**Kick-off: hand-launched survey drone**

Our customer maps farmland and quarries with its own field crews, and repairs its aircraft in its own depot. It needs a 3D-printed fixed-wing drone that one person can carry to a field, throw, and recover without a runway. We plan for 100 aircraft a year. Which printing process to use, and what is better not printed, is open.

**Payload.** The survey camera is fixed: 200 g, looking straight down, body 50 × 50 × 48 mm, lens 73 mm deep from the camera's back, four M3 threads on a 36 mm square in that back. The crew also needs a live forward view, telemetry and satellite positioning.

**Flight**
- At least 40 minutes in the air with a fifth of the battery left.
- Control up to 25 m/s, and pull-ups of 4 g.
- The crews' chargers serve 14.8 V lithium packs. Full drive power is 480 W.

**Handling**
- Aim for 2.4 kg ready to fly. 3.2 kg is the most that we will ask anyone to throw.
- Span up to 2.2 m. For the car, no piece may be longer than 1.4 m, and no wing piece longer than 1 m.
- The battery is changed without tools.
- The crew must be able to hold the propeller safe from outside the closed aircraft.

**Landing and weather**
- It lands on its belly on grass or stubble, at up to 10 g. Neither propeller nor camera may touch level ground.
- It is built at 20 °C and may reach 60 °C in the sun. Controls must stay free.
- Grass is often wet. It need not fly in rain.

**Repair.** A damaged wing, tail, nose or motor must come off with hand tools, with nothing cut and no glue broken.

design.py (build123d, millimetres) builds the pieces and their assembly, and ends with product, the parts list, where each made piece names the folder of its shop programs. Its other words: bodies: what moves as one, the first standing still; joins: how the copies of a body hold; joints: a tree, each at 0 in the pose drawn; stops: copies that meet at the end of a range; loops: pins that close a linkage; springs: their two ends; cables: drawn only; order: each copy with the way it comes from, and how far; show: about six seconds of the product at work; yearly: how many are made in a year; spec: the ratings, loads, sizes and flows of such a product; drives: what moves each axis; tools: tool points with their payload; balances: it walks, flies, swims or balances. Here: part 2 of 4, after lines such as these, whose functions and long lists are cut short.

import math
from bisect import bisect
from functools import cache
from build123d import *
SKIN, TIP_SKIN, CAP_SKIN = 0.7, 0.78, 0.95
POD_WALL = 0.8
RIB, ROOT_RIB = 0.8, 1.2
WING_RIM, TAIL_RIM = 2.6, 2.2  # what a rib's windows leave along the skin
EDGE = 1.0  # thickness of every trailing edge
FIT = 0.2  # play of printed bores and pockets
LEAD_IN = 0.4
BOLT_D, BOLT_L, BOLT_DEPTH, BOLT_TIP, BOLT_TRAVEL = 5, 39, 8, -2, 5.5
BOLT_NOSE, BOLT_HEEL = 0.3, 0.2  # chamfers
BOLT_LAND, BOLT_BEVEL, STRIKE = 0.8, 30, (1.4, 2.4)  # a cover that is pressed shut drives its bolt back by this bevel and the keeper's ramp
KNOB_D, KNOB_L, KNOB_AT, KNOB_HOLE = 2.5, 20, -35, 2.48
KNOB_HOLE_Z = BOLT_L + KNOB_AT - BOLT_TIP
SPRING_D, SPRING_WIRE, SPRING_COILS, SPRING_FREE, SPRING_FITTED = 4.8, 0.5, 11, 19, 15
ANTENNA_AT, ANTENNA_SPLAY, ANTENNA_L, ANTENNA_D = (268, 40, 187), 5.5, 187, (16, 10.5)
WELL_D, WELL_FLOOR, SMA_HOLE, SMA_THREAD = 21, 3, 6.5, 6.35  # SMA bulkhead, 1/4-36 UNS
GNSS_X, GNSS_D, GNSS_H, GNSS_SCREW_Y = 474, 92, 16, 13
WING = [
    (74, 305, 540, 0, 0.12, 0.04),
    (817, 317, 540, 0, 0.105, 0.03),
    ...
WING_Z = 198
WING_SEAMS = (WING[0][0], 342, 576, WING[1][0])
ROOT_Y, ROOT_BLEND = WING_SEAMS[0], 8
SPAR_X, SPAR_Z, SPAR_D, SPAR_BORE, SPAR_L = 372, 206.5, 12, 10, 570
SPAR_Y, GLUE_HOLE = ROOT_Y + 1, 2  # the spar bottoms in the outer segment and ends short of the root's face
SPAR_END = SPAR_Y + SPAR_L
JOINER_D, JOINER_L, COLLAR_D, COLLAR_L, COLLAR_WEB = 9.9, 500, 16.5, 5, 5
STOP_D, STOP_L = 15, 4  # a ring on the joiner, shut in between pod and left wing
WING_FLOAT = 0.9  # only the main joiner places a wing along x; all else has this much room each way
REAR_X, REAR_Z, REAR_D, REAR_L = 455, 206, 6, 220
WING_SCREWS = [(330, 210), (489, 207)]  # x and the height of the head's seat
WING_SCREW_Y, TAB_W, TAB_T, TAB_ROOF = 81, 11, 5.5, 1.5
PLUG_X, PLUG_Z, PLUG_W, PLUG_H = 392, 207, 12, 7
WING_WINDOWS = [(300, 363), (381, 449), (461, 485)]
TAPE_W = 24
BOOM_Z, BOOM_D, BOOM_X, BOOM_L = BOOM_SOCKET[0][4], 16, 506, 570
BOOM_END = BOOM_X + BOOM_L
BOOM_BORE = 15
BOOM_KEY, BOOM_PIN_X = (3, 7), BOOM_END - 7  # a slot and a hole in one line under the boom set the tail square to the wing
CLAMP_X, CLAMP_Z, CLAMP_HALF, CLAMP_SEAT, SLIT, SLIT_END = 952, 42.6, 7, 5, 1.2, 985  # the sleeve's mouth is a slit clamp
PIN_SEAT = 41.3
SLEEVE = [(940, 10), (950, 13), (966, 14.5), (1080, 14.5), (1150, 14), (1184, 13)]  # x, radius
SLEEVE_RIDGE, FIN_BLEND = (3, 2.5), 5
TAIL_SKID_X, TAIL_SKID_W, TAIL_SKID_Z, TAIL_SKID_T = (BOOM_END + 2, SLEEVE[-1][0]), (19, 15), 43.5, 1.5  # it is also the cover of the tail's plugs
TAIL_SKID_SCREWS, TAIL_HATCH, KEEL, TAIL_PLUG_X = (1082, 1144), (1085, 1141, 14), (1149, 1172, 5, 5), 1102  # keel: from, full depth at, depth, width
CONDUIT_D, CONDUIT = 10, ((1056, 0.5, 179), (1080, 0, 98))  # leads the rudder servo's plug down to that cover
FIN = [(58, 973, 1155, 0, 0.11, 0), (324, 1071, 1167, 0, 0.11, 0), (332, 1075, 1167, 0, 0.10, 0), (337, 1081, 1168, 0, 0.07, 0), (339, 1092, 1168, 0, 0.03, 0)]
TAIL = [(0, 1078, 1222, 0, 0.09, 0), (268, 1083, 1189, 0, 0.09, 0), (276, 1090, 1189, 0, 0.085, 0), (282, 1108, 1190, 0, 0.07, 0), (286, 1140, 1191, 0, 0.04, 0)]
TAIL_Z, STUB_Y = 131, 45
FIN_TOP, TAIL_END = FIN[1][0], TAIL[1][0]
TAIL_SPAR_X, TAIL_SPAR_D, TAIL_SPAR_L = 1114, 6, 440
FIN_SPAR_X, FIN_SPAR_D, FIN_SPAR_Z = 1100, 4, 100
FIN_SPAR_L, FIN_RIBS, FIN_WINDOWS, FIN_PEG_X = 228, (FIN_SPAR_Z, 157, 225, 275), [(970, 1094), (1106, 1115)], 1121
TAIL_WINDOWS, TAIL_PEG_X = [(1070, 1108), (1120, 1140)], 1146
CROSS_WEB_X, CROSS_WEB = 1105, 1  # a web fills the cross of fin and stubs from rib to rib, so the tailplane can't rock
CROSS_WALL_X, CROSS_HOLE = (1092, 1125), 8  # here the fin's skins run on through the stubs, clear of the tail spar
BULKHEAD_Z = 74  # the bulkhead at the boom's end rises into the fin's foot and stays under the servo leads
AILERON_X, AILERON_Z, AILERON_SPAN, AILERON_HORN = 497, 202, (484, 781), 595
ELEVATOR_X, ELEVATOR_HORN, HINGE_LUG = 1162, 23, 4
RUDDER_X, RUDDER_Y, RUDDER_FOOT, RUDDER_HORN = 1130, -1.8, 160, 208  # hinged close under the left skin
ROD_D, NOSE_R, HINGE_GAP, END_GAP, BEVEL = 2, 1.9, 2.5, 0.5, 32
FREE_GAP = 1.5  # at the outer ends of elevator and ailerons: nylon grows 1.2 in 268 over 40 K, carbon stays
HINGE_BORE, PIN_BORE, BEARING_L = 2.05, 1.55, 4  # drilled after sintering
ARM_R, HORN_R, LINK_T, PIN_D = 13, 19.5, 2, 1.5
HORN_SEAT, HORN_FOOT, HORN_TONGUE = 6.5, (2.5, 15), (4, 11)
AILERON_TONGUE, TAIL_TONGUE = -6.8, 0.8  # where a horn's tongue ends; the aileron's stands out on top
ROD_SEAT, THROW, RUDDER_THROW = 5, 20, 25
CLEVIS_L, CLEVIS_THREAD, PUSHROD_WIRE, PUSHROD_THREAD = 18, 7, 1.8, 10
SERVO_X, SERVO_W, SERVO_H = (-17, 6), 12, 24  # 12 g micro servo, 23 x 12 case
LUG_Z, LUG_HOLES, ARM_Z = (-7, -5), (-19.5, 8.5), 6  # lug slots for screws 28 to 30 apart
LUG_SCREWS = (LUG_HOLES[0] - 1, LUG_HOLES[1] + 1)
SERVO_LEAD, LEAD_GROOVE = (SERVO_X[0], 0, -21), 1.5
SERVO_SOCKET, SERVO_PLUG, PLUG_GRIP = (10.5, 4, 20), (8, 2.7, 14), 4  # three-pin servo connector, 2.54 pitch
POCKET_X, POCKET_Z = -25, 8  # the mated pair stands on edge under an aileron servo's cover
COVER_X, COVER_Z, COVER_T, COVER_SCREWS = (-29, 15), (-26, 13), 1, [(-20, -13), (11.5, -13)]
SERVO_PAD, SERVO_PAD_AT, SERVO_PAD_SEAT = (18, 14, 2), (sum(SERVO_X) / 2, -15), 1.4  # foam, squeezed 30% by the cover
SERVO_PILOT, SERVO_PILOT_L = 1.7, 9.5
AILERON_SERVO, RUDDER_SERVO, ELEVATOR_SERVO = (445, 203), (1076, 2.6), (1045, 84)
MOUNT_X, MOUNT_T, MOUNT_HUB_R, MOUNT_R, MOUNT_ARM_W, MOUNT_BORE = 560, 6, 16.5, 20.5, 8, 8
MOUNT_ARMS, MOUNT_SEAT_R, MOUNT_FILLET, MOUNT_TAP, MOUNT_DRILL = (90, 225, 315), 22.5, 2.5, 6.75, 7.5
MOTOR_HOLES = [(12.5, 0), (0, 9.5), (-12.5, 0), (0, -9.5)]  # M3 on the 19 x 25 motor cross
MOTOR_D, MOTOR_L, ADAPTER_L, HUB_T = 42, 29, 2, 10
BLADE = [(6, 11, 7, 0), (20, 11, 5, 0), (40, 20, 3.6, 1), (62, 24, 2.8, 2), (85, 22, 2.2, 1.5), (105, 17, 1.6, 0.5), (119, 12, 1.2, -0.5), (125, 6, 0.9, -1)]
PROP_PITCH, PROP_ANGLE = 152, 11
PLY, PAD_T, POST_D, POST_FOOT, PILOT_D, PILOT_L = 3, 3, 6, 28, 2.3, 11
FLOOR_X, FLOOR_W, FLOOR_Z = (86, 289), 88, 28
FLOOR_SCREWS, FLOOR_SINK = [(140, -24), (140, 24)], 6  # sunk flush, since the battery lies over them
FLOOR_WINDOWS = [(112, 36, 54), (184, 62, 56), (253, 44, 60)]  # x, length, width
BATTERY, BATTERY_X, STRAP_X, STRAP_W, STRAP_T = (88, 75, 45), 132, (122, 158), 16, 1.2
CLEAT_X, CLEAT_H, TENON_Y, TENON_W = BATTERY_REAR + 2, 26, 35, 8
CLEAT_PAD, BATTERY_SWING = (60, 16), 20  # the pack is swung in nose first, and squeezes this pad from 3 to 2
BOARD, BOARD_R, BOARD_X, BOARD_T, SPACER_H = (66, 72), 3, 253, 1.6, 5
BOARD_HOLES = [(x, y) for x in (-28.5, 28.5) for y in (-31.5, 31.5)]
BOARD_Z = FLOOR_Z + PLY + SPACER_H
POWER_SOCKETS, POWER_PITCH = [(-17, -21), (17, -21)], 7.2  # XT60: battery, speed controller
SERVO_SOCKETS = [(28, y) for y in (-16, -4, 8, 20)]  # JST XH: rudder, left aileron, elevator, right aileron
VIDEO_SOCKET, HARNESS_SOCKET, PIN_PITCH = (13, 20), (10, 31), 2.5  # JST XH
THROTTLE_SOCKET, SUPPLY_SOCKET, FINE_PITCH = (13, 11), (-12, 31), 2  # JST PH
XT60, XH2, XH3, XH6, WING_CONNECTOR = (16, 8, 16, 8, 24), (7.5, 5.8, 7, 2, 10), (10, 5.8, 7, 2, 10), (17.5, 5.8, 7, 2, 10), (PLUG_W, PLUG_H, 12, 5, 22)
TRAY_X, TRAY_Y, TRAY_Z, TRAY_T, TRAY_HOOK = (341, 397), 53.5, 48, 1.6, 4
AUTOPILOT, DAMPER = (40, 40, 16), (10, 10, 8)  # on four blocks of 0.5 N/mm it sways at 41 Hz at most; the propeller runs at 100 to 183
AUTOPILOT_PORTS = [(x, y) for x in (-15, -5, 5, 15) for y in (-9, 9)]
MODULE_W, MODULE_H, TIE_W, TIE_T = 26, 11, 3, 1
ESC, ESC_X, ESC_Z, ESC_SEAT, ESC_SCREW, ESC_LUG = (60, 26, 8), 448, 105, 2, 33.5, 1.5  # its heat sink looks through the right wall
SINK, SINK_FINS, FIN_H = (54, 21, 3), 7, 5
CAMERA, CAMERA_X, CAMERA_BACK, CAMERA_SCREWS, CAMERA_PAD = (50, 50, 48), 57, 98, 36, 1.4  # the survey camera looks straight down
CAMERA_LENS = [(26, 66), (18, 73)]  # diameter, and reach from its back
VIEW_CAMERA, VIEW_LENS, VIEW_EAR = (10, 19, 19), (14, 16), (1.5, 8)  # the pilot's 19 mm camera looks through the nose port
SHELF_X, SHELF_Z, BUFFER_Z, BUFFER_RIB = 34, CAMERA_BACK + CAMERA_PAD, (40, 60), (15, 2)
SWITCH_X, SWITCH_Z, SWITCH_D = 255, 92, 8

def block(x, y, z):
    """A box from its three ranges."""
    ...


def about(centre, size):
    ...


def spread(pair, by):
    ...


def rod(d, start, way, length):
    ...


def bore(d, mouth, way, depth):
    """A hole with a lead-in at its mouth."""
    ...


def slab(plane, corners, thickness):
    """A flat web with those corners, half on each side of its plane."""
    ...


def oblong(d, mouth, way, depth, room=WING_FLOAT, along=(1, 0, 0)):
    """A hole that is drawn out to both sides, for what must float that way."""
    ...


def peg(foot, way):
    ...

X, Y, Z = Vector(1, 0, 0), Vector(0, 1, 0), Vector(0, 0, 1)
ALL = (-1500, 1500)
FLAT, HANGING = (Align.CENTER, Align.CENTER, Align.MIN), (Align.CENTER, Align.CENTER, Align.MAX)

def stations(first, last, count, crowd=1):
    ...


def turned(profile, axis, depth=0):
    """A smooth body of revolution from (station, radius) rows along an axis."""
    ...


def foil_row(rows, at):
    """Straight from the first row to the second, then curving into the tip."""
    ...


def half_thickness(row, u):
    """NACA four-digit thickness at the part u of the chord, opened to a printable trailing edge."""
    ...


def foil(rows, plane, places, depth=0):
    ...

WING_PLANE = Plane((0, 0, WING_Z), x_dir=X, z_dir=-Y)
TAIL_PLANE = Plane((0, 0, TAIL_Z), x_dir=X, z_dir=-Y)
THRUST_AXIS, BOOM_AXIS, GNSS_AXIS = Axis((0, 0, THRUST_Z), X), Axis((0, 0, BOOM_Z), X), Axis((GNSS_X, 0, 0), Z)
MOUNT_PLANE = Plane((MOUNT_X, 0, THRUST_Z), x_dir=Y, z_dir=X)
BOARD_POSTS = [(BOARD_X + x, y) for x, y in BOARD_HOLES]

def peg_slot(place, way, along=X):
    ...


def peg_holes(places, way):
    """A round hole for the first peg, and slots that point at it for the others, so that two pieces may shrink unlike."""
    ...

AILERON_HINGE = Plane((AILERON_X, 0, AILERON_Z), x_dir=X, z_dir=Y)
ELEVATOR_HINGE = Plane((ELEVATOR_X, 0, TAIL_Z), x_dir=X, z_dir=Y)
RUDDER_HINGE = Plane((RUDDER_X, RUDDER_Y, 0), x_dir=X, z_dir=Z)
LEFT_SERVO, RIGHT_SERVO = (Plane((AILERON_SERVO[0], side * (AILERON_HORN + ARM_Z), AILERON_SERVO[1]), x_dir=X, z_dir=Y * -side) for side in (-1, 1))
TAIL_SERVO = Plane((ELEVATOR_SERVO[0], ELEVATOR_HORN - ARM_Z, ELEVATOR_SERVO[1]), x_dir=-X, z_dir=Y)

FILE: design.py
FIN_SERVO = Plane((*RUDDER_SERVO, RUDDER_HORN - ARM_Z), x_dir=X, z_dir=Z)


class Linkage:
    """Servo arm, pushrod and horn of one control surface. Arm and horn stand parallel at neutral."""

    def __init__(self, name, servo, hinge, station, throw):
        self.name, self.servo, self.throw, self.axis, self.out = name, servo, throw, hinge.z_dir, hinge.y_dir
        self.horn = hinge.offset(station)
        self.arm = Plane(servo.origin, x_dir=self.out.cross(servo.z_dir), z_dir=servo.z_dir)
        self.cover = servo.location * Pos(0, servo.y_dir.dot(self.out) * (SERVO_W + COVER_T) / 2, 0)
        self.shaft = servo.origin + servo.z_dir * ARM_Z
        self.pins = [self.shaft + self.out * ARM_R, self.horn.origin + self.out * HORN_R]
        way = self.pins[1] - self.pins[0]
        self.length = way.length
        self.pushrod = round(self.length - 2 * (CLEVIS_L - CLEVIS_THREAD))
        self.rod = Plane(self.pins[0] + way.normalized() * (self.length - self.pushrod) / 2, z_dir=way).location
        self.clevises = [Plane(pin, x_dir=way * sign, z_dir=self.axis).location for pin, sign in zip(self.pins, (1, -1))]

    def servo_angle(self, deflection):
        """How far the servo turns for that deflection of the surface."""
        reach = self.horn.origin + self.out.rotate(Axis((0, 0, 0), self.axis), deflection) * HORN_R - self.shaft
        corner = math.acos((reach.length**2 + ARM_R**2 - self.length**2) / (2 * reach.length * ARM_R))
        return round(math.degrees(math.atan2(reach.dot(self.out), reach.dot(X)) + corner) - 90, 1)


LINKAGES = [
    Linkage("left aileron", LEFT_SERVO, AILERON_HINGE, -AILERON_HORN, THROW),
    Linkage("right aileron", RIGHT_SERVO, AILERON_HINGE, AILERON_HORN, THROW),
    Linkage("rudder", FIN_SERVO, RUDDER_HINGE, RUDDER_HORN, RUDDER_THROW),
    Linkage("elevator", TAIL_SERVO, ELEVATOR_HINGE, ELEVATOR_HORN, THROW),
]


def servo_bay(wall=0):
    """Room for a servo that lies on its side, open toward +y; with a wall, the cradle round it."""
    grow, deep = FIT + wall, (-SERVO_W / 2 - wall, 20)
    return [
        block(spread(SERVO_X, grow), deep, spread((-SERVO_H, 0), grow)),
        block(spread(LUG_HOLES, 2 + grow), deep, spread(LUG_Z, grow)),
        block(spread((-11, 10), grow), deep, spread((0, 10), grow)),
        block(spread(COVER_X, grow), (SERVO_W / 2 - 1.3 * wall, 20), spread(COVER_Z, grow)),
        block(spread((SERVO_LEAD[0] - 5, SERVO_LEAD[0]), grow), (-2 - wall, 20), spread(about(SERVO_LEAD[2], 5), grow)),
        block(about(SERVO_PAD_AT[0], SERVO_PAD[0] + 2 * grow), (deep[0] - SERVO_PAD_SEAT, 0), about(SERVO_PAD_AT[1], SERVO_PAD[1] + 2 * grow)),
        *(rod(5, (x, SERVO_W / 2, z), -Y, SERVO_PILOT_L + 1) if wall else rod(SERVO_PILOT, (x, SERVO_W / 2 + 1, z), -Y, SERVO_PILOT_L + 1) for x, z in COVER_SCREWS),
    ]


def plug_pocket(wall=0):
    """Beside an aileron's servo: room for its plug and socket, and for the wires' turn; with a wall, the cradle round it."""
    grow, floor, back = FIT + wall, SERVO_W / 2 - SERVO_SOCKET[0] - FIT - wall, POCKET_Z - SERVO_SOCKET[2] - PLUG_GRIP
    wide = spread(about(POCKET_X, SERVO_SOCKET[1]), grow)
    if wall:
        return [block((wide[0], SERVO_X[0]), (floor, 20), spread((SERVO_LEAD[2] - 2.5, POCKET_Z), grow))]
    return [
        block(wide, (floor, 20), spread((back, POCKET_Z), grow)),
        block((wide[0], SERVO_X[0]), (floor, 20), spread(about(SERVO_LEAD[2], 5), grow)),
        block(about(POCKET_X, 2), (floor + 1, 20), (SERVO_LEAD[2], COVER_Z[1] - 1)),  # too narrow for the socket to slip into the wing
    ]


def flap_section(at, sides, chord, droop, depth=0):
    """A control surface's section about its hinge: a bevelled nose, then straight flanks. sides: its thickness away from and toward the horn."""
    bevel = math.tan(math.radians(BEVEL))
    corners = [Vector(*p, at) for p in ((-NOSE_R, -1), (-NOSE_R + (sides[0] - 1) * bevel, -sides[0]), (chord, droop - EDGE / 2), (chord, droop + EDGE / 2), (-NOSE_R + (sides[1] - 1) * bevel, sides[1]), (-NOSE_R, 1))]
    ways = [(b - a).normalized() for a, b in zip(corners, corners[1:] + corners[:1])]
    inset = [depth, depth, bool(depth) * (2 * depth + 0.8 - EDGE) * chord / (sum(sides) - EDGE), depth, depth, depth]
    return Wire.make_polygon([p + (ways[k] * inset[k - 1] - ways[k - 1] * inset[k]) / ways[k - 1].cross(ways[k]).Z for k, p in enumerate(corners)])


def flap(ends, ribs, horn=None, start=0):
    """A hollow control surface between two sections, open at its ends. It turns on a drilled bearing at each end; those between only stiffen the rod.
    ribs: (from, to, reach aft); horn: (station, end of its tongue); start: how far in the first bearing begins."""
    first, last = ends[0][0], ends[1][0]
    ribs = [*ribs, (first - 1, first + start + BEARING_L, 3), (last - BEARING_L, last + 1, 3)]
    if horn:
        ribs.append((*about(horn[0], LINK_T + 2.4), HORN_FOOT[1]))
    room = Solid.make_loft([flap_section(*end, SKIN) for end in ends], ruled=True).cut(*(block((-5, reach), ALL, (a, b)) for a, b, reach in ribs))
    with BuildPart() as surface:
        add(Solid.make_loft([flap_section(*end) for end in ends], ruled=True))
        add(room, mode=Mode.SUBTRACT)
        add([bore(HINGE_BORE, (0, 0, first), Z, start + BEARING_L + 1), bore(HINGE_BORE, (0, 0, last), -Z, BEARING_L + 1)], mode=Mode.SUBTRACT)
        add(rod(ROD_D + FIT, (0, 0, first + start + BEARING_L + 2), Z, last - first - start - 2 * BEARING_L - 4), mode=Mode.SUBTRACT)
        if horn:
            add(block(HORN_FOOT, (1, HORN_SEAT), about(horn[0], LINK_T + 2.4)))
            add(block(spread(HORN_TONGUE, FIT / 2), (horn[1] - 0.1, HORN_SEAT), about(horn[0], LINK_T + FIT)), mode=Mode.SUBTRACT)
    return surface.part


def flap_end(rows, at, hinge_x):
    """Half thickness at the hinge and chord behind it."""
    row = foil_row(rows, at)
    return half_thickness(row, (hinge_x - row[1]) / (row[2] - row[1])), row[2] - hinge_x


def other_hand(part, plane):
    with BuildPart() as mirrored:
        mirror(part, about=plane)
    return mirrored.part


AILERON_ENDS = (AILERON_SPAN[0] + END_GAP, AILERON_SPAN[1] - FREE_GAP)
ELEVATOR_ENDS = (HINGE_LUG / 2 + END_GAP, TAIL_END - FREE_GAP)
RUDDER_ENDS = spread((RUDDER_FOOT, FIN_TOP), -END_GAP)


@cache
def make_right_aileron():
    ends = [(y, (half, half), chord, AILERON_Z - WING_Z) for y in AILERON_ENDS for half, chord in [flap_end(WING, y, AILERON_X)]]
    return flap(ends, [(*about(690, 8), 3)], (AILERON_HORN, AILERON_TONGUE))


def make_left_aileron():
    return other_hand(make_right_aileron(), Plane.XY)


def elevator_half(horn):
    ends = [(y, (half, half), chord, 0) for y in (0, ELEVATOR_ENDS[1]) for half, chord in [flap_end(TAIL, y, ELEVATOR_X)]]
    with BuildPart() as half:
        add(flap(ends, [(-1, 7, 9), (-1, 1.8, 26), (*about(140, 3), 3)], horn, ELEVATOR_ENDS[0]))
        add(block((-5, 3.4), ALL, (-1, ELEVATOR_ENDS[0])), mode=Mode.SUBTRACT)  # room for the fin's hinge lug
    return half.part


ELEVATOR_PEGS = [Vector(x, 0, 0) for x in (10, 21)]


def make_right_elevator():
    with BuildPart() as elevator:
        add(elevator_half((ELEVATOR_HORN, TAIL_TONGUE)))
        add([peg(p, -Z) for p in ELEVATOR_PEGS])
    return elevator.part


def make_left_elevator():
    with BuildPart() as elevator:
        mirror(elevator_half(None), about=Plane.XY)
        add(peg_holes(ELEVATOR_PEGS, -Z), mode=Mode.SUBTRACT)
    return elevator.part


def make_rudder():
    ends = [(z, (half + RUDDER_Y, half - RUDDER_Y), chord, -RUDDER_Y) for z in RUDDER_ENDS for half, chord in [flap_end(FIN, z, RUDDER_X)]]
    return flap(ends, [], (RUDDER_HORN, TAIL_TONGUE))


def horn(tongue):
    with BuildPart() as plate:
        with BuildSketch():
            Polygon((HORN_FOOT[0], HORN_SEAT), (HORN_TONGUE[0], HORN_SEAT), (HORN_TONGUE[0], tongue), (HORN_TONGUE[1], tongue), (HORN_TONGUE[1], HORN_SEAT), (HORN_FOOT[1], HORN_SEAT), (HORN_FOOT[1], HORN_SEAT + 1), (1.5, HORN_R + 1.5), (-2, HORN_R - 1), align=None)
            with Locations((0, HORN_R)):
                Circle(2.5)
                Circle(PIN_BORE / 2, mode=Mode.SUBTRACT)
        extrude(amount=LINK_T / 2, both=True)
        chamfer(plate.faces().sort_by(Axis.Y)[0].edges(), LEAD_IN)
    return plate.part


def make_aileron_horn():
    return horn(AILERON_TONGUE)


def make_tail_horn():
    return horn(TAIL_TONGUE)


def make_servo_cover():
    with BuildPart() as lid:
        with BuildSketch(Plane.XZ):
            with Locations((sum(COVER_X) / 2, sum(COVER_Z) / 2)):
                RectangleRounded(COVER_X[1] - COVER_X[0], COVER_Z[1] - COVER_Z[0], 1.5)
            with Locations((0, ARM_Z)):
                RectangleRounded(22, LINK_T + 3.5, 1, mode=Mode.SUBTRACT)
            with Locations(*COVER_SCREWS):
                Circle(1.2, mode=Mode.SUBTRACT)
        extrude(amount=COVER_T / 2, both=True)
    return lid.part


def pushrod(length):
    """Wire with an M2 thread rolled on each end."""
    with BuildPart() as wire:
        Cylinder(PUSHROD_WIRE / 2, length, align=FLAT)
        with Locations((0, 0, 0), (0, 0, length - PUSHROD_THREAD)):
            Cylinder(1, PUSHROD_THREAD, align=FLAT)
    return wire.part


def make_aileron_pushrod():
    return pushrod(LINKAGES[0].pushrod)


def make_rudder_pushrod():
    return pushrod(LINKAGES[2].pushrod)


def make_elevator_pushrod():
    return pushrod(LINKAGES[3].pushrod)


# ================================================================ wing
def foil_room(rows, plane, places, ribs, windows, rim, solid=(), skin=SKIN):
    """The room in a panel: its bays, and the windows through the ribs. ribs: stations; windows: ranges of x; solid: what stays."""
    reach = (min(ribs) - 1.5, min(max(ribs) + 1.5, max(places) + 1.5))
    through = foil(rows, plane, reach, rim)
    with BuildPart() as room:
        add(foil(rows, plane, places, skin))
        add([plane * block(ALL, ALL, about(at, RIB * (2 if at in (min(places), max(places)) else 1))) for at in ribs], mode=Mode.SUBTRACT)
        add([through & block(x, ALL, ALL) for x in windows])
        for boss in solid:
            add(boss, mode=Mode.SUBTRACT)
    return room.part


def wing_segment(k, solid=()):
    """A left wing segment with five ribs, whose collars for the spar are webbed to both skins; it is pegged to the next.
    The spar goes in dry, and each collar is glued through a hole from below."""
    span = WING_SEAMS[k : k + 2]
    ribs = stations(*span, 4)
    seats = [(y, COLLAR_L * (2 if y in span else 1)) for y in ribs if y < SPAR_END]  # half of an end rib's lies beyond the seam
    collars = [rod(COLLAR_D, (SPAR_X, length / 2 - y, SPAR_Z), -Y, length) for y, length in seats]
    webs = [block(about(SPAR_X, COLLAR_WEB), about(-y, length), ALL) for y, length in seats]
    if span[1] > SPAR_END:  # the spar's blind seat
        collars.append(rod(SPAR_D + 2, (SPAR_X, -seats[-1][0], SPAR_Z), -Y, SPAR_END + 1.2 - seats[-1][0]))
    glue_holes = [rod(GLUE_HOLE, (SPAR_X, -min(max(y, span[0] + COLLAR_L / 2), span[1] - COLLAR_L / 2), SPAR_Z), -Z, 20) for y, _ in seats]
    notch = AILERON_HINGE * block((-HINGE_GAP, 60), ALL, [-y for y in AILERON_SPAN])
    notch_wall = AILERON_HINGE * block((-HINGE_GAP - SKIN, 60), ALL, [-y for y in spread(AILERON_SPAN, SKIN)])
    bearings = AILERON_HINGE * block(about(0, 5), ALL, [-y for y in spread(AILERON_SPAN, ROD_SEAT + 1.5)])
    with BuildPart() as segment:
        add(foil(WING, WING_PLANE, span))
        add(foil_room(WING, WING_PLANE, span, ribs, WING_WINDOWS, WING_RIM, [*collars, *webs, notch_wall, bearings, *solid]), mode=Mode.SUBTRACT)
        add([bore(SPAR_D + FIT, (SPAR_X, -span[0], SPAR_Z), -Y, SPAR_END - span[0]), *glue_holes], mode=Mode.SUBTRACT)
        add(peg((REAR_X, -span[1], REAR_Z), -Y))
        if k:
            add(peg_slot((REAR_X, -span[0], REAR_Z), -Y), mode=Mode.SUBTRACT)
            add(notch, mode=Mode.SUBTRACT)
            add(rod(ROD_D + FIT, (AILERON_X, ROD_SEAT - AILERON_SPAN[0], AILERON_Z), -Y, 400), mode=Mode.SUBTRACT)
    return segment.part


@cache
def make_left_wing_root():
    blocks = [block(about(x, TAB_W + 2 * WING_FLOAT + 2.2), (0, -WING_SCREW_Y - 8), (seat - 10, seat + 20)) for x, seat in WING_SCREWS]
    sleeve = oblong(REAR_D + 2, (REAR_X, 0, REAR_Z), -Y, REAR_L / 2 + 2.5)
    plug_seat = block(about(PLUG_X, PLUG_W + WING_FLOAT + 1.8), (0, -ROOT_Y - 8), (PLUG_Z - PLUG_H / 2 - 1, PLUG_Z + 30))
    with BuildPart() as root:
        add(wing_segment(0, [*blocks, sleeve, plug_seat]))
        add([oblong(REAR_D + FIT, (REAR_X, -ROOT_Y, REAR_Z), -Y, REAR_L / 2 + 1 - ROOT_Y), bore(REAR_D + FIT, (REAR_X, -ROOT_Y, REAR_Z), -Y, 0.5)], mode=Mode.SUBTRACT)
        add(block(about(PLUG_X, PLUG_W + WING_FLOAT), (0, -ROOT_Y - 9), about(PLUG_Z, PLUG_H + FIT)), mode=Mode.SUBTRACT)  # the plug is glued in while it is mated
        for x, seat in WING_SCREWS:
            add(block(about(x, TAB_W + 2 * WING_FLOAT), (0, -WING_SCREW_Y - 6.5), (seat - TAB_ROOF - TAB_T - 2 * FIT, seat - TAB_ROOF)), mode=Mode.SUBTRACT)
            add([rod(11, (x, -WING_SCREW_Y, seat), Z, 10), oblong(4.5, (x, -WING_SCREW_Y, seat + 1), -Z, 3)], mode=Mode.SUBTRACT)
    return root.part


@cache
def make_left_wing_middle():
    return wing_segment(1)


@cache
def make_left_wing_outer():
    with BuildPart() as outer:
        add(wing_segment(2, [LEFT_SERVO * wall for wall in servo_bay(POD_WALL) + plug_pocket(POD_WALL)]))
        add([LEFT_SERVO * room for room in servo_bay() + plug_pocket()], mode=Mode.SUBTRACT)
        add(peg((SPAR_X, -WING_SEAMS[-1], SPAR_Z), -Y))
    return outer.part


@cache
def make_left_wing_tip():
    first, last = WING_SEAMS[-1], WING[-1][0]
    with BuildPart() as tip:
        add(foil(WING, WING_PLANE, stations(last, first, 21, 1.3)))
        add(foil_room(WING, WING_PLANE, stations(last - 5, first, 21, 1.3), [first], WING_WINDOWS, WING_RIM, skin=TIP_SKIN), mode=Mode.SUBTRACT)
        add(peg_holes([(SPAR_X, -first, SPAR_Z), (REAR_X, -first, REAR_Z)], -Y), mode=Mode.SUBTRACT)
    return tip.part


def make_right_wing_root():
    return other_hand(make_left_wing_root(), Plane.XZ)


def make_right_wing_middle():
    return other_hand(make_left_wing_middle(), Plane.XZ)


def make_right_wing_outer():
    return other_hand(make_left_wing_outer(), Plane.XZ)


def make_right_wing_tip():
    return other_hand(make_left_wing_tip(), Plane.XZ)


def make_joiner_stop():
    return make_tube(STOP_D, JOINER_D + FIT, STOP_L, LEAD_IN)


def make_tape(y):
    """A band of tape over a seam of the left wing."""
    with BuildPart() as band:
        add(foil(WING, WING_PLANE, stations(*about(y, TAPE_W), 3), -0.35))
        add(foil(WING, WING_PLANE, stations(*about(y, TAPE_W + 2), 3), -0.1), mode=Mode.SUBTRACT)
        add(block((WING[0][2] - 1, 600), ALL, ALL), mode=Mode.SUBTRACT)
    return band.part


# ================================================================ tail
def behind_elevator_hinge(wall=0):
    return ELEVATOR_HINGE * block((-HINGE_GAP - wall, 90), ALL, ALL)

def make_fin():
    """The fin with the sleeve that is clamped and pinned on the boom, and the stubs that take the tailplanes."""
    span, stub, down = (FIN[0][0], FIN_TOP), (-STUB_Y, 0, STUB_Y), Vector(CONDUIT[1]) - Vector(CONDUIT[0])
    clamp, pin, lead = Vector(CLAMP_X, 0, CLAMP_Z), Vector(BOOM_PIN_X, 0, PIN_SEAT), SERVO_LEAD[0]
    solid = [
        *(FIN_SERVO * wall for wall in servo_bay(POD_WALL)),
        TAIL_SERVO * block(spread(SERVO_X, 1.1), about(0, SERVO_W + 2.2), (-40, 0)),
        TAIL_SERVO * block(spread(SERVO_X, 2.8), about(0, SERVO_W + 5.6), (-40, 0.9 - SERVO_H)),
        *(TAIL_SERVO * rod(5.4, (x, 0, 0), -Z, SERVO_PILOT_L - LUG_Z[0]) for x in LUG_SCREWS),
        rod(CONDUIT_D + 2 * SKIN, CONDUIT[0], down, down.length),
        RUDDER_HINGE * block((-HINGE_GAP - SKIN, 60), ALL, (RUDDER_FOOT - SKIN, 400)),
        RUDDER_HINGE * block(about(0, 6), ALL, (RUDDER_FOOT - ROD_SEAT - 1.5, RUDDER_FOOT)),
        *(rod(FIN_SPAR_D + 2, (FIN_SPAR_X, 0, z - 2), Z, 5) for z in FIN_RIBS),
    ]
    with BuildPart() as room:
        add(foil_room(FIN, Plane.XY, (span[0] + 2, FIN_TOP), [*FIN_RIBS, FIN_TOP], FIN_WINDOWS, TAIL_RIM, solid))
        add(foil(TAIL, TAIL_PLANE, (RIB - STUB_Y, 0, STUB_Y - RIB), SKIN).cut(behind_elevator_hinge(SKIN + 1.5), foil(FIN, Plane.XY, span) & block(CROSS_WALL_X, ALL, ALL)))
        add(rod(CROSS_HOLE, (TAIL_SPAR_X, -STUB_Y / 2, TAIL_Z), Y, STUB_Y))
        add(block(about(CROSS_WEB_X, CROSS_WEB), ALL, FIN_RIBS[:2]), mode=Mode.SUBTRACT)
        add(turned(SLEEVE, BOOM_AXIS, POD_WALL) & block((SLEEVE[1][0] + 6, SLEEVE[-1][0] - 1), ALL, ALL))
        add([rod(BOOM_D + 2, (x, 0, BOOM_Z), X, 16) for x in (SLEEVE[1][0], BOOM_END - 14)], mode=Mode.SUBTRACT)
        add(block((BOOM_END, BOOM_END + 1.5), ALL, (0, BULKHEAD_Z)), mode=Mode.SUBTRACT)
        add([block((BOOM_END + 1, SLEEVE[-1][0]), ALL, (0, TAIL_SKID_Z + 1)), rod(8, pin - Z * 5, Z, 10.5)], mode=Mode.SUBTRACT)
        add([rod(5.4, (x, 0, TAIL_SKID_Z), Z, 6.3) for x in TAIL_SKID_SCREWS], mode=Mode.SUBTRACT)
        add(block(about(TAIL_SKID_SCREWS[1], RIB), ALL, (0, BOOM_Z + 3)), mode=Mode.SUBTRACT)
        add([rod(TAIL_SPAR_D + 2, (TAIL_SPAR_X, side * STUB_Y, TAIL_Z), Y * -side, 8) for side in (-1, 1)], mode=Mode.SUBTRACT)
    with BuildPart() as fin:
        add(foil(FIN, Plane.XY, span))
        add(turned(SLEEVE, BOOM_AXIS))
        fillet(fin.edges(Select.NEW).sort_by(SortBy.LENGTH)[-1], FIN_BLEND)
        add(foil(TAIL, TAIL_PLANE, stub).cut(behind_elevator_hinge()))
        add(FIN_SERVO * block(spread(COVER_X, 0.1), (0, SERVO_W / 2), spread(COVER_Z, 0.1)))
        add(block((FIN[0][2] - 3, SLEEVE[-1][0]), about(0, SLEEVE_RIDGE[0]), (BOOM_Z + SLEEVE[-1][1] - 0.5, BOOM_Z + SLEEVE[-1][1] + SLEEVE_RIDGE[1])))
        add(rod(8, clamp - Y * CLAMP_HALF, Y, CLAMP_HALF + CLAMP_SEAT))
        add(TAIL_SERVO * block(spread(LUG_SCREWS, 3), about(0, SERVO_W + 3), (LUG_Z[0] - 5, LUG_Z[0])))
        add(room.part, mode=Mode.SUBTRACT)
        # boom, spars and pegs
        add(rod(BOOM_D + FIT, (BOOM_END, 0, BOOM_Z), -X, BOOM_L), mode=Mode.SUBTRACT)
        chamfer(fin.faces().sort_by(Axis.X)[0].inner_wires().edges(), LEAD_IN)
        add(rod(BOOM_D - 3, (BOOM_END - 1, 0, BOOM_Z), X, 4), mode=Mode.SUBTRACT)
        add([block((0, SLIT_END), about(0, SLIT), (0, BOOM_Z)), rod(3, (SLIT_END, 0, BOOM_Z), -Z, 20)], mode=Mode.SUBTRACT)
        add([rod(3.4, clamp - Y * 20, Y, 40), rod(6.4, clamp + Y * CLAMP_SEAT, Y, 10), rod(4, clamp + Y * (4 - CLAMP_HALF), -Y, 15)], mode=Mode.SUBTRACT)
        add([rod(3.4, pin, Z, 8), rod(4, pin, Z, 4), rod(6.2, pin, -Z, 5)], mode=Mode.SUBTRACT)
        add([block((TAIL_SKID_X[0], ALL[1]), ALL, (0, TAIL_SKID_Z)), block(TAIL_HATCH[:2], about(0, TAIL_HATCH[2]), (0, TAIL_SKID_Z + 2))], mode=Mode.SUBTRACT)
        add([bore(SERVO_PILOT, (x, 0, TAIL_SKID_Z), Z, 7) for x in TAIL_SKID_SCREWS], mode=Mode.SUBTRACT)
        add(rod(FIN_SPAR_D + FIT, (FIN_SPAR_X, 0, FIN_SPAR_Z), Z, FIN_TOP), mode=Mode.SUBTRACT)
        add([bore(TAIL_SPAR_D + FIT, (TAIL_SPAR_X, side * STUB_Y, TAIL_Z), Y * -side, 9) for side in (-1, 1)], mode=Mode.SUBTRACT)
        add([peg((TAIL_PEG_X, side * STUB_Y, TAIL_Z), Y * side) for side in (-1, 1)] + [peg((FIN_PEG_X, 0, FIN_TOP), Z)])
        # hinges
        add(RUDDER_HINGE * block((-HINGE_GAP, 60), ALL, (RUDDER_FOOT, 400)), mode=Mode.SUBTRACT)
        add(RUDDER_HINGE * rod(ROD_D + FIT, (0, 0, RUDDER_FOOT), -Z, ROD_SEAT), mode=Mode.SUBTRACT)
        with BuildSketch(ELEVATOR_HINGE):
            Circle(2.4)
            Rectangle(HINGE_GAP + 1, 4, align=(Align.MAX, Align.CENTER))
            Circle(HINGE_BORE / 2, mode=Mode.SUBTRACT)
        extrude(amount=HINGE_LUG / 2, both=True)
        # servos
        add([FIN_SERVO * cut for cut in servo_bay()] + [rod(CONDUIT_D, Vector(CONDUIT[0]) - down.normalized(), down, down.length + 2)], mode=Mode.SUBTRACT)
        add(TAIL_SERVO * block(spread(SERVO_X, FIT), about(0, SERVO_W + 2 * FIT), (-40, 0)), mode=Mode.SUBTRACT)
        add(TAIL_SERVO * block(spread(SERVO_X, 1.9), about(0, SERVO_W + 3.8), (-40, -SERVO_H)), mode=Mode.SUBTRACT)
        add(TAIL_SERVO * block((lead - LEAD_GROOVE, lead), about(0, 4.4), (SERVO_LEAD[2], 0)), mode=Mode.SUBTRACT)  # the lead's way in
        add(TAIL_SERVO * block((lead - 3.5, lead), about(0, SERVO_PLUG[0] + 2), about(SERVO_LEAD[2], 4.4)), mode=Mode.SUBTRACT)  # passes its plug
        add([TAIL_SERVO * rod(SERVO_PILOT, (x, 0, 0), -Z, SERVO_PILOT_L - LUG_Z[0] - 1) for x in LUG_SCREWS], mode=Mode.SUBTRACT)
    return fin.part


def make_tail_skid():
    """Takes the ground on its keel. The tail's two servo plugs are clipped to its back, and come out with it."""
    (first, last), (wide, narrow), (start, full, depth, width) = TAIL_SKID_X, TAIL_SKID_W, KEEL
    sole, wall, top = TAIL_SKID_Z - TAIL_SKID_T, 0.5 + SERVO_SOCKET[1], TAIL_SKID_Z + SERVO_SOCKET[0]
    with BuildPart() as skid:
        with BuildSketch(Plane.XY.offset(sole)) as outline:
            Polygon((first + FIT, -wide / 2), (start, -wide / 2), (last, -narrow / 2), (last, narrow / 2), (start, wide / 2), (first + FIT, wide / 2), align=None)
            fillet([v for v in outline.vertices() if abs(v.X - start) > 1], 2)
            with Locations([(x, 0) for x in TAIL_SKID_SCREWS]):
                Circle(1.2, mode=Mode.SUBTRACT)
        extrude(amount=TAIL_SKID_T)
        add(slab(Plane.XZ, [(start, sole), (full, sole - depth), (last - 2, sole - depth), (last - 0.5, sole)], width))
        add(block((TAIL_PLUG_X + 5, TAIL_PLUG_X + 15), about(0, 1), (sole + 1, top - 3)))
        for side in (-1, 1):
            jaw = [(wall, sole + 1), (wall + RIB, sole + 1), (wall + RIB, top + 1.6), (wall, top + 1.6), (wall - 0.4, top + 0.4), (wall - 0.4, top), (wall, top)]
            add(slab(Plane.YZ.offset(TAIL_PLUG_X + 10), [(side * y, z) for y, z in jaw], 10))
        add([block(about(x, 1), about(0, 2 * wall), (sole + 1, TAIL_SKID_Z + 1)) for x in spread((TAIL_PLUG_X, TAIL_PLUG_X + SERVO_SOCKET[2]), 0.5 + FIT)])
    return skid.part


def make_fin_cap():
    last = FIN[-1][0]
    bearing = RUDDER_HINGE * block(about(0, 6), ALL, ALL)
    with BuildPart() as cap:
        add(foil(FIN, Plane.XY, stations(last, FIN_TOP, 5, 1.4)))
        add(foil_room(FIN, Plane.XY, stations(last - 4, FIN_TOP, 4), [FIN_TOP], [FIN_WINDOWS[0], (RUDDER_X + 4, RUDDER_X + 14)], TAIL_RIM - 0.6, [bearing], CAP_SKIN), mode=Mode.SUBTRACT)
        add(RUDDER_HINGE * rod(ROD_D + FIT, (0, 0, FIN_TOP), Z, ROD_SEAT), mode=Mode.SUBTRACT)
        add([peg_slot((FIN_PEG_X, 0, FIN_TOP), Z), rod(FIN_SPAR_D + FIT, (FIN_SPAR_X, 0, FIN_TOP), Z, 5)], mode=Mode.SUBTRACT)
    return cap.part


def make_tailplane():
    """One half; turned over, it serves on the right."""
    span = (STUB_Y, TAIL_END)
    ribs = stations(*span, 4)
    collars = [rod(TAIL_SPAR_D + 1.8, (TAIL_SPAR_X, 2 - y, TAIL_Z), -Y, 4) for y in ribs[:-1]]
    with BuildPart() as half:
        add(foil(TAIL, TAIL_PLANE, span))
        add(foil_room(TAIL, TAIL_PLANE, span, ribs, TAIL_WINDOWS, TAIL_RIM, [behind_elevator_hinge(SKIN), *collars]), mode=Mode.SUBTRACT)
        add(behind_elevator_hinge(), mode=Mode.SUBTRACT)
        add(bore(TAIL_SPAR_D + FIT, (TAIL_SPAR_X, -STUB_Y, TAIL_Z), -Y, TAIL_SPAR_L / 2 - STUB_Y), mode=Mode.SUBTRACT)
        add(peg_slot((TAIL_PEG_X, -STUB_Y, TAIL_Z), -Y), mode=Mode.SUBTRACT)
        add([peg((x, -TAIL_END, TAIL_Z), -Y) for x in (TAIL_SPAR_X, TAIL_PEG_X)])
    return half.part


def make_tail_tip():
    last = TAIL[-1][0]
    bearing = ELEVATOR_HINGE * block((-3, 60), ALL, ALL)
    with BuildPart() as tip:
        add(foil(TAIL, TAIL_PLANE, stations(last, TAIL_END, 6, 1.4)))
        add(foil_room(TAIL, TAIL_PLANE, stations(last - 4, TAIL_END, 4), [TAIL_END], TAIL_WINDOWS, TAIL_RIM, [bearing], CAP_SKIN), mode=Mode.SUBTRACT)
        add(rod(ROD_D + FIT, (ELEVATOR_X, -TAIL_END, TAIL_Z), -Y, ROD_SEAT), mode=Mode.SUBTRACT)
        add(peg_holes([(x, -TAIL_END, TAIL_Z) for x in (TAIL_SPAR_X, TAIL_PEG_X)], -Y), mode=Mode.SUBTRACT)
    return tip.part


# ================================================================ cut, turned and milled pieces
def make_battery_floor():
    with BuildPart() as floor:
        with BuildSketch():
            with Locations((sum(FLOOR_X) / 2, 0)):
                RectangleRounded(FLOOR_X[1] - FLOOR_X[0], FLOOR_W, 4)
            with Locations([(x, side * (BATTERY[1] + PLY) / 2) for x in STRAP_X for side in (-1, 1)]):
                Rectangle(STRAP_W + 2, PLY, mode=Mode.SUBTRACT)
            with Locations([(CLEAT_X + PLY / 2, y) for y in (-TENON_Y, TENON_Y)]):
                Rectangle(PLY + FIT, TENON_W + FIT, mode=Mode.SUBTRACT)
            with Locations(FLOOR_SCREWS + BOARD_POSTS):
                Circle(1.6, mode=Mode.SUBTRACT)
            for x, length, width in FLOOR_WINDOWS:
                with Locations((x, 0)):
                    RectangleRounded(length, width, 6, mode=Mode.SUBTRACT)
        extrude(amount=PLY)
        with Locations([(x, y, PLY) for x, y in FLOOR_SCREWS]):
            CounterSinkHole(1.6, FLOOR_SINK / 2, counter_sink_angle=90)
    return floor.part


def make_battery_cleat():
    """The battery's rear stop; y = 0 stands on the floor."""
    half = TENON_Y + TENON_W / 2
    with BuildPart() as cleat:
        with BuildSketch():
            Polygon((-half - 2, 0), (half + 2, 0), (half - 6, CLEAT_H), (6 - half, CLEAT_H), align=None)
            with Locations((-TENON_Y, 0), (TENON_Y, 0)):
                Rectangle(TENON_W, PLY, align=(Align.CENTER, Align.MAX))
        extrude(amount=PLY)
    return cleat.part


def make_cleat_pad():
    with BuildPart() as pad:
        with BuildSketch():
            RectangleRounded(*CLEAT_PAD, 2)
        extrude(amount=PAD_T)
    return pad.part


def make_grip_pad():
    with BuildPart() as pad:
        with BuildSketch():
            RectangleRounded(BATTERY[0] - 2, BATTERY[1] - 5, 4)
            with Locations([(x - BATTERY_X, y) for x, y in FLOOR_SCREWS]):
                Circle(FLOOR_SINK / 2 + 0.5, mode=Mode.SUBTRACT)
        extrude(amount=PAD_T)
    return pad.part


def make_servo_pad():
    with BuildPart() as pad:
        with BuildSketch():
            RectangleRounded(*SERVO_PAD[:2], 2)
        extrude(amount=SERVO_PAD[2])
    return pad.part


def make_motor_mount():
    with BuildPart() as mount:
        with BuildSketch() as outline:
            Circle(MOUNT_HUB_R)
            for angle in MOUNT_ARMS:
                with Locations(Rot(0, 0, angle)):
                    Rectangle(MOUNT_R, MOUNT_ARM_W, align=(Align.MIN, Align.CENTER))
            fillet([v for v in outline.vertices() if abs(math.hypot(v.X, v.Y) - MOUNT_HUB_R) < 0.01 and abs(v.Y) > 0.01], MOUNT_FILLET)
        extrude(amount=MOUNT_T)
        Hole(MOUNT_BORE / 2)
        with Locations(MOTOR_HOLES):
            Hole(1.7)
        for angle in MOUNT_ARMS:  # M3, drilled deeper than it is tapped
            with Locations(Rot(0, 0, angle) * Pos(MOUNT_R, 0, MOUNT_T / 2) * Rot(0, 90, 0)):
                Cylinder(1.5, MOUNT_TAP, align=HANGING, mode=Mode.SUBTRACT)
                Cylinder(1.25, MOUNT_DRILL, align=HANGING, mode=Mode.SUBTRACT)
    return mount.part


def make_latch_bolt():
    """Along z, with its nose on top; the bevel faces -x, into the pod."""
    with BuildPart() as bolt:
        Cylinder(BOLT_D / 2, BOLT_L, align=FLAT)
        chamfer(bolt.edges().sort_by(Axis.Z)[-1], BOLT_NOSE)
        chamfer(bolt.edges().sort_by(Axis.Z)[0], BOLT_HEEL)
        split(bisect_by=Plane((BOLT_D / 2 - BOLT_LAND, 0, BOLT_L), z_dir=Z.rotate(Axis.Y, -BOLT_BEVEL)), keep=Keep.BOTTOM)
        with Locations(Pos(0, 0, KNOB_HOLE_Z) * Rot(0, 90, 0)):
            Hole(KNOB_HOLE / 2)
    return bolt.part


def make_latch_spring():
    return make_tube(SPRING_D, SPRING_D - 2 * SPRING_WIRE, SPRING_FITTED, 0)


def make_power_board():
    with BuildPart() as board:
        with BuildSketch():
            RectangleRounded(*BOARD, BOARD_R)
            with Locations(BOARD_HOLES):
                Circle(1.6, mode=Mode.SUBTRACT)
            with Locations(POWER_SOCKETS):  # the XT60's two pins
                with GridLocations(0, POWER_PITCH, 1, 2):
                    Circle(2.25, mode=Mode.SUBTRACT)
        extrude(amount=BOARD_T)
    return board.part


# ================================================================ standard parts
def make_tube(d, inside, length, edge=0.3):
    """Tube, rod, pin, spacer, washer or magnet, standing on z = 0."""
    with BuildPart() as tube:
        Cylinder(d / 2, length, align=FLAT)
        if edge:
            chamfer(tube.edges().filter_by(GeomType.CIRCLE), edge)
        if inside:
            Hole(inside / 2)
    return tube.part


def make_screw(d, length, head_d, head_h, crown, key=0, point=0):
    """With a hexagon socket of that key, or else a cross recess; point: the length of a tapping screw's tip."""
    tip = point or 0.12 * d
    with BuildPart() as screw:
        with BuildSketch(Plane.XZ):
            Polygon((0, -length), (0.1 * d if point else 0.38 * d, -length), (d / 2, tip - length), (d / 2, 0), (head_d / 2, 0), (head_d / 2, head_h - crown), (head_d / 2 - crown, head_h), (0, head_h), align=None)
        revolve(axis=Axis.Z)
        with BuildSketch(Plane.XY.offset(head_h)):
            if key:
                RegularPolygon(key / 2, 6, major_radius=False)
            else:
                Rectangle(d, d / 4)
                Rectangle(d / 4, d)
        extrude(amount=-0.55 * head_h, mode=Mode.SUBTRACT)
    return screw.part


def make_sunk_screw(d, length, head_d):
    """Countersunk, with a cross recess; z = 0 is the top of its head."""
    with BuildPart() as screw:
        with BuildSketch(Plane.XZ):
            Polygon((0, -length), (0.1, -length), (d / 2, 1.2 * d - length), (d / 2, (d - head_d) / 2), (head_d / 2, 0), (0, 0), align=None)
        revolve(axis=Axis.Z)
        with BuildSketch():
            Rectangle(d, d / 4)
            Rectangle(d / 4, d)
        extrude(amount=-1, mode=Mode.SUBTRACT)
    return screw.part


def make_nut(d, flats, height, collar=0):
    with BuildPart() as nut:
        with BuildSketch():
            RegularPolygon(flats / 2, 6, major_radius=False)
        extrude(amount=height)
        if collar:
            Cylinder(0.47 * flats, height + collar, align=FLAT)
        Hole(d / 2)
    return nut.part


def make_insert(d, length):
    with BuildPart() as insert:
        Cylinder((d + 1) / 2, length, align=HANGING)
        Hole(d / 2)
    return insert.part


# ================================================================ bought units
def make_boom():
    """Bought cut to length, with the slot and the hole in its underside."""
    with BuildPart() as boom:
        add(make_tube(BOOM_D, BOOM_BORE, BOOM_L, 0.2))
        add([block((0, BOOM_D), about(0, BOOM_KEY[0]), (-1, BOOM_KEY[1])), rod(3.05, (0, 0, BOOM_PIN_X - BOOM_X), X, BOOM_D)], mode=Mode.SUBTRACT)
    return boom.part


def make_motor_stator():
    """Base, bearing tube and twelve wound teeth; z = 0 is the mounting face."""
    with BuildPart() as stator:
        Cylinder(17, 5.5, align=FLAT)
        Cylinder(6.5, 23, align=FLAT)
        add(block(about(0, 14), (-14, -21), (0, 4)))
        with Locations((0, 0, 15.5)):
            with PolarLocations(11.5, 12):
                Box(11.5, 2.2, 10)
            with PolarLocations(13, 12):
                Box(6, 4.4, 13.5)
            with PolarLocations(16.7, 12):
                Box(1, 6.5, 10)
        Hole(2.03)
        with Locations(MOTOR_HOLES):
            Cylinder(1.5, 5.5, align=FLAT, mode=Mode.SUBTRACT)
    return stator.part


def make_motor_rotor():
    """Vented bell with fourteen magnets, shaft, circlip and M6 propeller adapter."""
    r, seat = MOTOR_D / 2, MOTOR_L + ADAPTER_L
    with BuildPart() as rotor:
        with BuildSketch(Plane.XZ):
            Polygon((0, -2.5), (2, -2.5), (2, -0.7), (3.5, -0.7), (3.5, -0.1), (2, -0.1), (2, 23.1), (4, 23.1), (4, MOTOR_L - 2.5), (r - 1.3, MOTOR_L - 4), (r - 1.3, 6.5), (r, 6.5), (r, MOTOR_L - 1.5), (r - 1.5, MOTOR_L), (9, MOTOR_L), (9, seat - 1), (8, seat), (3, seat), (3, seat + 20), (0, seat + 20), align=None)
        revolve(axis=Axis.Z)
        with Locations((0, 0, 15.5)):
            with PolarLocations(r - 2.2, 14):
                Box(2, 6.5, 11)
        with Locations((0, 0, MOTOR_L - 2)):
            with PolarLocations(14, 6):
                Cylinder(3.8, 5, mode=Mode.SUBTRACT)
    return rotor.part


def make_propeller():
    sections = []
    for r, chord, thickness, sweep in BLADE:
        twist = math.degrees(math.atan2(PROP_PITCH, 2 * math.pi * max(r, 30)))
        sections.append(Plane((r, sweep, HUB_T / 2), x_dir=Y, z_dir=X).location * Rot(0, 0, twist) * Wire([Edge.make_ellipse(chord / 2, thickness / 2)]))
    with BuildPart() as propeller:
        Cylinder(8, HUB_T, align=FLAT)
        with PolarLocations(0, 2):
            add(Solid.make_loft(sections))
        Hole(3.03)
    return propeller.part


def make_servo():
    """Case with its lugs, gear tower and the four screws in its base."""
    with BuildPart() as case:
        add(block(SERVO_X, about(0, SERVO_W), (-SERVO_H, 0)))
        fillet(case.edges().filter_by(Axis.Z), 1)
        add(block(spread(LUG_HOLES, 2), about(0, SERVO_W), LUG_Z))
        Cylinder(5.6, 3, align=FLAT)
        with Locations((-7, 0)):
            Cylinder(2.8, 2.5, align=FLAT)
        with BuildSketch():
            with Locations([(x, 0) for x in spread(LUG_HOLES, 1.5)]):
                SlotCenterToCenter(3, 2.3)
        extrude(amount=LUG_Z[0], mode=Mode.SUBTRACT)
        with Locations([(x, y, -SERVO_H) for x in spread(SERVO_X, -2.2) for y in (-3.8, 3.8)]):
            Cylinder(1.4, 0.8, align=FLAT, mode=Mode.SUBTRACT)
            Cylinder(1.1, 0.8, align=FLAT)
        add([rod(4.86, (0, 0, -6), Z, 10), rod(9.6, (0, 0, -2.1), Z, 2.2)], mode=Mode.SUBTRACT)
    return case.part


def make_servo_output():
    """Output gear with its splined shaft, tapped M2."""
    with BuildPart() as output:
        add([rod(4.8, (0, 0, -5.9), Z, ARM_Z + 5.9), rod(9, (0, 0, -2), Z, 2)])
        add(rod(2, (0, 0, ARM_Z), -Z, 5), mode=Mode.SUBTRACT)
    return output.part


def make_servo_arm():
    with BuildPart() as arm:
        with BuildSketch(Plane.XY.offset(ARM_Z)):
            Polygon((-3, 0), (3, 0), (2.2, ARM_R), (-2.2, ARM_R), align=None)
            with Locations((0, ARM_R)):
                Circle(2.2)
        extrude(amount=LINK_T / 2, both=True)
        add(rod(7, (0, 0, 3.5), Z, ARM_Z + LINK_T / 2 - 3.5))
        add(rod(4.8, (0, 0, ARM_Z), -Z, 3), mode=Mode.SUBTRACT)
        Hole(1.1)
        with Locations((0, ARM_R), (0, ARM_R - 3)):
            Hole(PIN_BORE / 2)
    return arm.part


def make_clevis():
    """The pin's hole lies on z; the barrel, tapped M2, points along x."""
    with BuildPart() as clevis:
        with BuildSketch():
            with Locations((3.25, 0)):
                SlotOverall(10.5, 4)
        extrude(amount=2.4, both=True)
        add(rod(3.6, (7, 0, 0), X, CLEVIS_L - 7))
        add(block((-3, 6.5), ALL, about(0, LINK_T + 0.3)), mode=Mode.SUBTRACT)
        add(rod(2, (CLEVIS_L, 0, 0), -X, CLEVIS_THREAD + 2), mode=Mode.SUBTRACT)
        Hole(PIN_D / 2 - 0.03)
    return clevis.part


def make_clevis_pin():
    """Plain in the middle, where the horn turns, with a straight knurl at one end."""
    with BuildPart() as pin:
        add(make_tube(PIN_D, 0, 5, 0.15))
        with Locations((0, 0, 3.8)):
            with PolarLocations(PIN_D / 2, 8):
                Box(0.2, 0.2, 2, align=FLAT, mode=Mode.SUBTRACT)
    return pin.part


def make_satellite_antenna():
    r = GNSS_D / 2
    with BuildPart() as disc:
        with BuildSketch(Plane.XZ):
            Polygon((0, 0), (r - 1.5, 0), (r, 1.5), (r, GNSS_H - 4.5), (r - 11.5, GNSS_H - 1), (r - 12.5, GNSS_H), (0, GNSS_H), align=None)
        revolve(axis=Axis.Z)
        lamp = [(r - 0.8, 3), (r + 1, 3), (r + 1, GNSS_H), (r - 11, GNSS_H), (r - 11, GNSS_H - 2), (r - 0.8, GNSS_H - 5.2)]  # the status lamps' windows run over rim and shoulder
        add([slab(Plane.YZ, [(side * y, z) for y, z in lamp], 11) for side in (-1, 1)], mode=Mode.SUBTRACT)
        with Locations((0, -GNSS_SCREW_Y), (0, GNSS_SCREW_Y)):
            Cylinder(1.5, 6, align=FLAT, mode=Mode.SUBTRACT)
    return disc.part


def make_rod_antenna():
    foot, top = (d / 2 for d in ANTENNA_D)
    with BuildPart() as antenna:
        with BuildSketch(Plane.XZ):
            Polygon((0, 9), (SMA_THREAD / 2, 9), (SMA_THREAD / 2, 0), (foot, 0), (foot, 22), (top + 0.8, 85), (top, ANTENNA_L), (0, ANTENNA_L), align=None)
        revolve(axis=Axis.Z)
        split(bisect_by=Plane((top - 1, 0, ANTENNA_L), z_dir=(-1.6, 0, 1)), keep=Keep.BOTTOM)
    return antenna.part


def make_antenna_socket():
    """z = 0 is the face of its flange."""
    with BuildPart() as socket:
        with BuildSketch():
            RegularPolygon(4.5, 6, major_radius=False)
        extrude(amount=-2)
        Cylinder(SMA_THREAD / 2, 11, align=FLAT)
        Cylinder(2.2, 12, align=HANGING)
    return socket.part


def make_camera():
    """Looks along -z; z = 0 is its back."""
    with BuildPart() as camera:
        Box(*CAMERA, align=HANGING)
        fillet(camera.edges().filter_by(Axis.Z), 5)
        for d, reach in CAMERA_LENS:
            Cylinder(d / 2, reach, align=HANGING)
        with GridLocations(CAMERA_SCREWS, CAMERA_SCREWS, 2, 2):
            Cylinder(1.5, 6, align=HANGING, mode=Mode.SUBTRACT)
    return camera.part


def make_view_camera():
    """Looks along -x; its two M2 threads lie on y."""
    with BuildPart() as camera:
        Box(*VIEW_CAMERA)
        chamfer(camera.faces().sort_by(Axis.X)[0].edges(), 1)
        add(rod(VIEW_LENS[0], (0, 0, 0), -X, VIEW_LENS[1]))
        add([rod(2, (0, side * VIEW_CAMERA[1] / 2, 0), Y * -side, 3.5) for side in (-1, 1)], mode=Mode.SUBTRACT)
    return camera.part


def make_battery():
    """Eight 21700 cells that lie across the pod, in shrink film."""
    with BuildPart() as pack:
        with BuildSketch(Plane.XZ):
            with Locations((0, BATTERY[2] / 2)):
                RectangleRounded(BATTERY[0], BATTERY[2], 10.5)
        extrude(amount=BATTERY[1] / 2, both=True)
    return pack.part


def loop(width, height, thickness, length):
    """A band along x round a section that stands on z = 0."""
    with BuildPart() as band:
        with BuildSketch(Plane.YZ):
            with Locations((0, height / 2)):
                RectangleRounded(width + 2 * thickness, height + 2 * thickness, thickness)
                Rectangle(width, height, mode=Mode.SUBTRACT)
        extrude(amount=length / 2, both=True)
        add(block(about(0, length + 1), about(width / 4, 5), (height, height + 3.5)))  # buckle
    return band.part


def make_battery_strap():
    return loop(BATTERY[1], PLY + PAD_T + BATTERY[2], STRAP_T, STRAP_W)


def make_cable_tie():
    return loop(MODULE_W, TRAY_T + MODULE_H, TIE_T, TIE_W)


def make_module(length):
    """A cased board with a socket at each end of its top."""
    with BuildPart() as module:
        Box(length, MODULE_W, MODULE_H, align=FLAT)
        fillet(module.edges().filter_by(Axis.Z), 2)
        with Locations([(side * (length / 2 - 5), 0, MODULE_H) for side in (-1, 1)]):
            Box(5, 16, 1, align=FLAT)
    return module.part


def make_speed_controller():
    """The case hangs under z = 0, with its lugs and terminals at the far face; the heat sink stands above."""
    with BuildPart() as controller:
        Box(*ESC, align=HANGING)
        with BuildSketch(Plane.XY.offset(-ESC[2])):
            SlotCenterToCenter(2 * ESC_SCREW, 6)
            with Locations((-ESC_SCREW, 0), (ESC_SCREW, 0)):
                Circle(1.2, mode=Mode.SUBTRACT)
        extrude(amount=ESC_LUG)
        Box(*SINK, align=FLAT)
        with GridLocations(0, (SINK[1] - 1) / (SINK_FINS - 1), 1, SINK_FINS):
            Box(SINK[0], 1, SINK[2] + FIN_H, align=FLAT)
        with Locations([(side * (ESC[0] / 2 - 7), 0, -ESC[2]) for side in (-1, 1)]):
            Box(6, 20, 1, align=HANGING)
    return controller.part


def make_autopilot():
    with BuildPart() as autopilot:
        with BuildSketch():
            RectangleRounded(*AUTOPILOT[:2], 3)
        extrude(amount=AUTOPILOT[2])
        with Locations([(x, y, AUTOPILOT[2]) for x, y in AUTOPILOT_PORTS]):  # JST GH sockets with their plugs
            Box(5, 12, 2, align=FLAT)
    return autopilot.part


def make_damper():
    with BuildPart() as damper:
        Box(*DAMPER, align=FLAT)
    return damper.part


def make_safety_switch():
    """z = 0 is the panel's face."""
    with BuildPart() as switch:
        Cylinder(5.5, 1.5, align=FLAT)
        Cylinder(3, 3, align=FLAT)
        Cylinder(SWITCH_D / 2, 14, align=HANGING)
    return switch.part


def keyed_shape(length, width, height, corner):
    """A connector body along x with two corners cut off, so that it mates one way only."""
    with BuildPart() as body:
        Box(length, width, height, align=FLAT)
        chamfer(body.edges().filter_by(Axis.Z).group_by(Axis.X)[-1], corner)
    return body.part


def make_socket(length, width, height, floor):
    with BuildPart() as socket:
        Box(length, width, height, align=FLAT)
        with Locations((0, 0, floor)):
            add(keyed_shape(length - 1.5, width - 1.5, height, width / 4), mode=Mode.SUBTRACT)
    return socket.part


def make_plug(length, width, height, floor, top):
    """A light press fit in the socket of the same sizes; its grip ends at top."""
    with BuildPart() as plug:
        with Locations((0, 0, floor)):
            add(keyed_shape(length - 1.46, width - 1.46, height - floor, width / 4))
        with Locations((0, 0, height)):
            Box(length, width, top - height, align=FLAT)
    return plug.part


def make_servo_socket():
    """The shroud on an extension lead; its wires leave at z = 0."""
    with BuildPart() as socket:
        Box(*SERVO_SOCKET, align=FLAT)
        with Locations((0, 0, SERVO_SOCKET[2] + PLUG_GRIP - SERVO_PLUG[2])):
            add(keyed_shape(SERVO_PLUG[0] - 0.04, SERVO_PLUG[1] - 0.04, SERVO_PLUG[2], 0.6), mode=Mode.SUBTRACT)
    return socket.part


def make_servo_plug():
    with BuildPart() as plug:
        with Locations((0, 0, SERVO_SOCKET[2] + PLUG_GRIP - SERVO_PLUG[2])):
            add(keyed_shape(*SERVO_PLUG, 0.6))
    return plug.part


# ================================================================ places
def facing(point, way, x_dir=None):
    return Plane(point, x_dir=x_dir, z_dir=way).location


SIDES = (-1, 1)
MOTOR = MOUNT_PLANE.offset(MOUNT_T).location
ROTOR = MOTOR * Rot(0, 0, PROP_ANGLE)
HUB_Z = MOTOR_L + ADAPTER_L
BOARD_TOP = Pos(BOARD_X, 0, BOARD_Z + BOARD_T)
POWER_PLACES, SERVO_PLACES = ([BOARD_TOP * Pos(*p) * Rot(0, 0, 90) for p in places] for places in (POWER_SOCKETS, SERVO_SOCKETS))
VIDEO_PLACE = BOARD_TOP * Pos(*VIDEO_SOCKET) * Rot(0, 0, 90)
THROTTLE_PLACE = BOARD_TOP * Pos(*THROTTLE_SOCKET) * Rot(0, 0, 90)
HARNESS_PLACE, SUPPLY_PLACE = (BOARD_TOP * Pos(*p) for p in (HARNESS_SOCKET, SUPPLY_SOCKET))
WING_PLUGS = [facing((PLUG_X, side * (ROOT_Y - WING_CONNECTOR[2]), PLUG_Z), Y * side, X) for side in SIDES]
WING_SCREW_SEATS = [(x, side * WING_SCREW_Y, seat) for side in SIDES for x, seat in WING_SCREWS]
TRAY_TOP, SHELF_TOP = TRAY_Z + TRAY_T, SHELF_Z + TRAY_T
AUTOPILOT_Z = TRAY_TOP + DAMPER[2]
BATTERY_Z = FLOOR_Z + PLY + PAD_T
VIDEO = facing((CAMERA_X, 0, SHELF_TOP), Z, Y)
SERVO_JOINTS = [  # where each servo's plug meets its extension lead
    *(facing(link.servo.from_local_coords((POCKET_X, 0, POCKET_Z)) + link.out * (SERVO_W - SERVO_SOCKET[0]) / 2, -link.servo.z_dir, link.out) for link in LINKAGES[:2]),
    *(facing((TAIL_PLUG_X, side * (SERVO_SOCKET[1] + 1) / 2, TAIL_SKID_Z + SERVO_SOCKET[0] / 2), X, Z) for side in SIDES),
]
TURNED_OVER = Pos(0, 0, 2 * TAIL_Z) * Rot(180, 0, 0)
COVERED = LINKAGES[:3]
AILERON_ROD = WING_SEAMS[-1] - AILERON_SPAN[0] + ROD_SEAT - 1
ELEVATOR_ROD = 2 * (TAIL_END + ROD_SEAT) - 1
RUDDER_ROD = FIN_TOP - RUDDER_FOOT + 2 * ROD_SEAT - 1
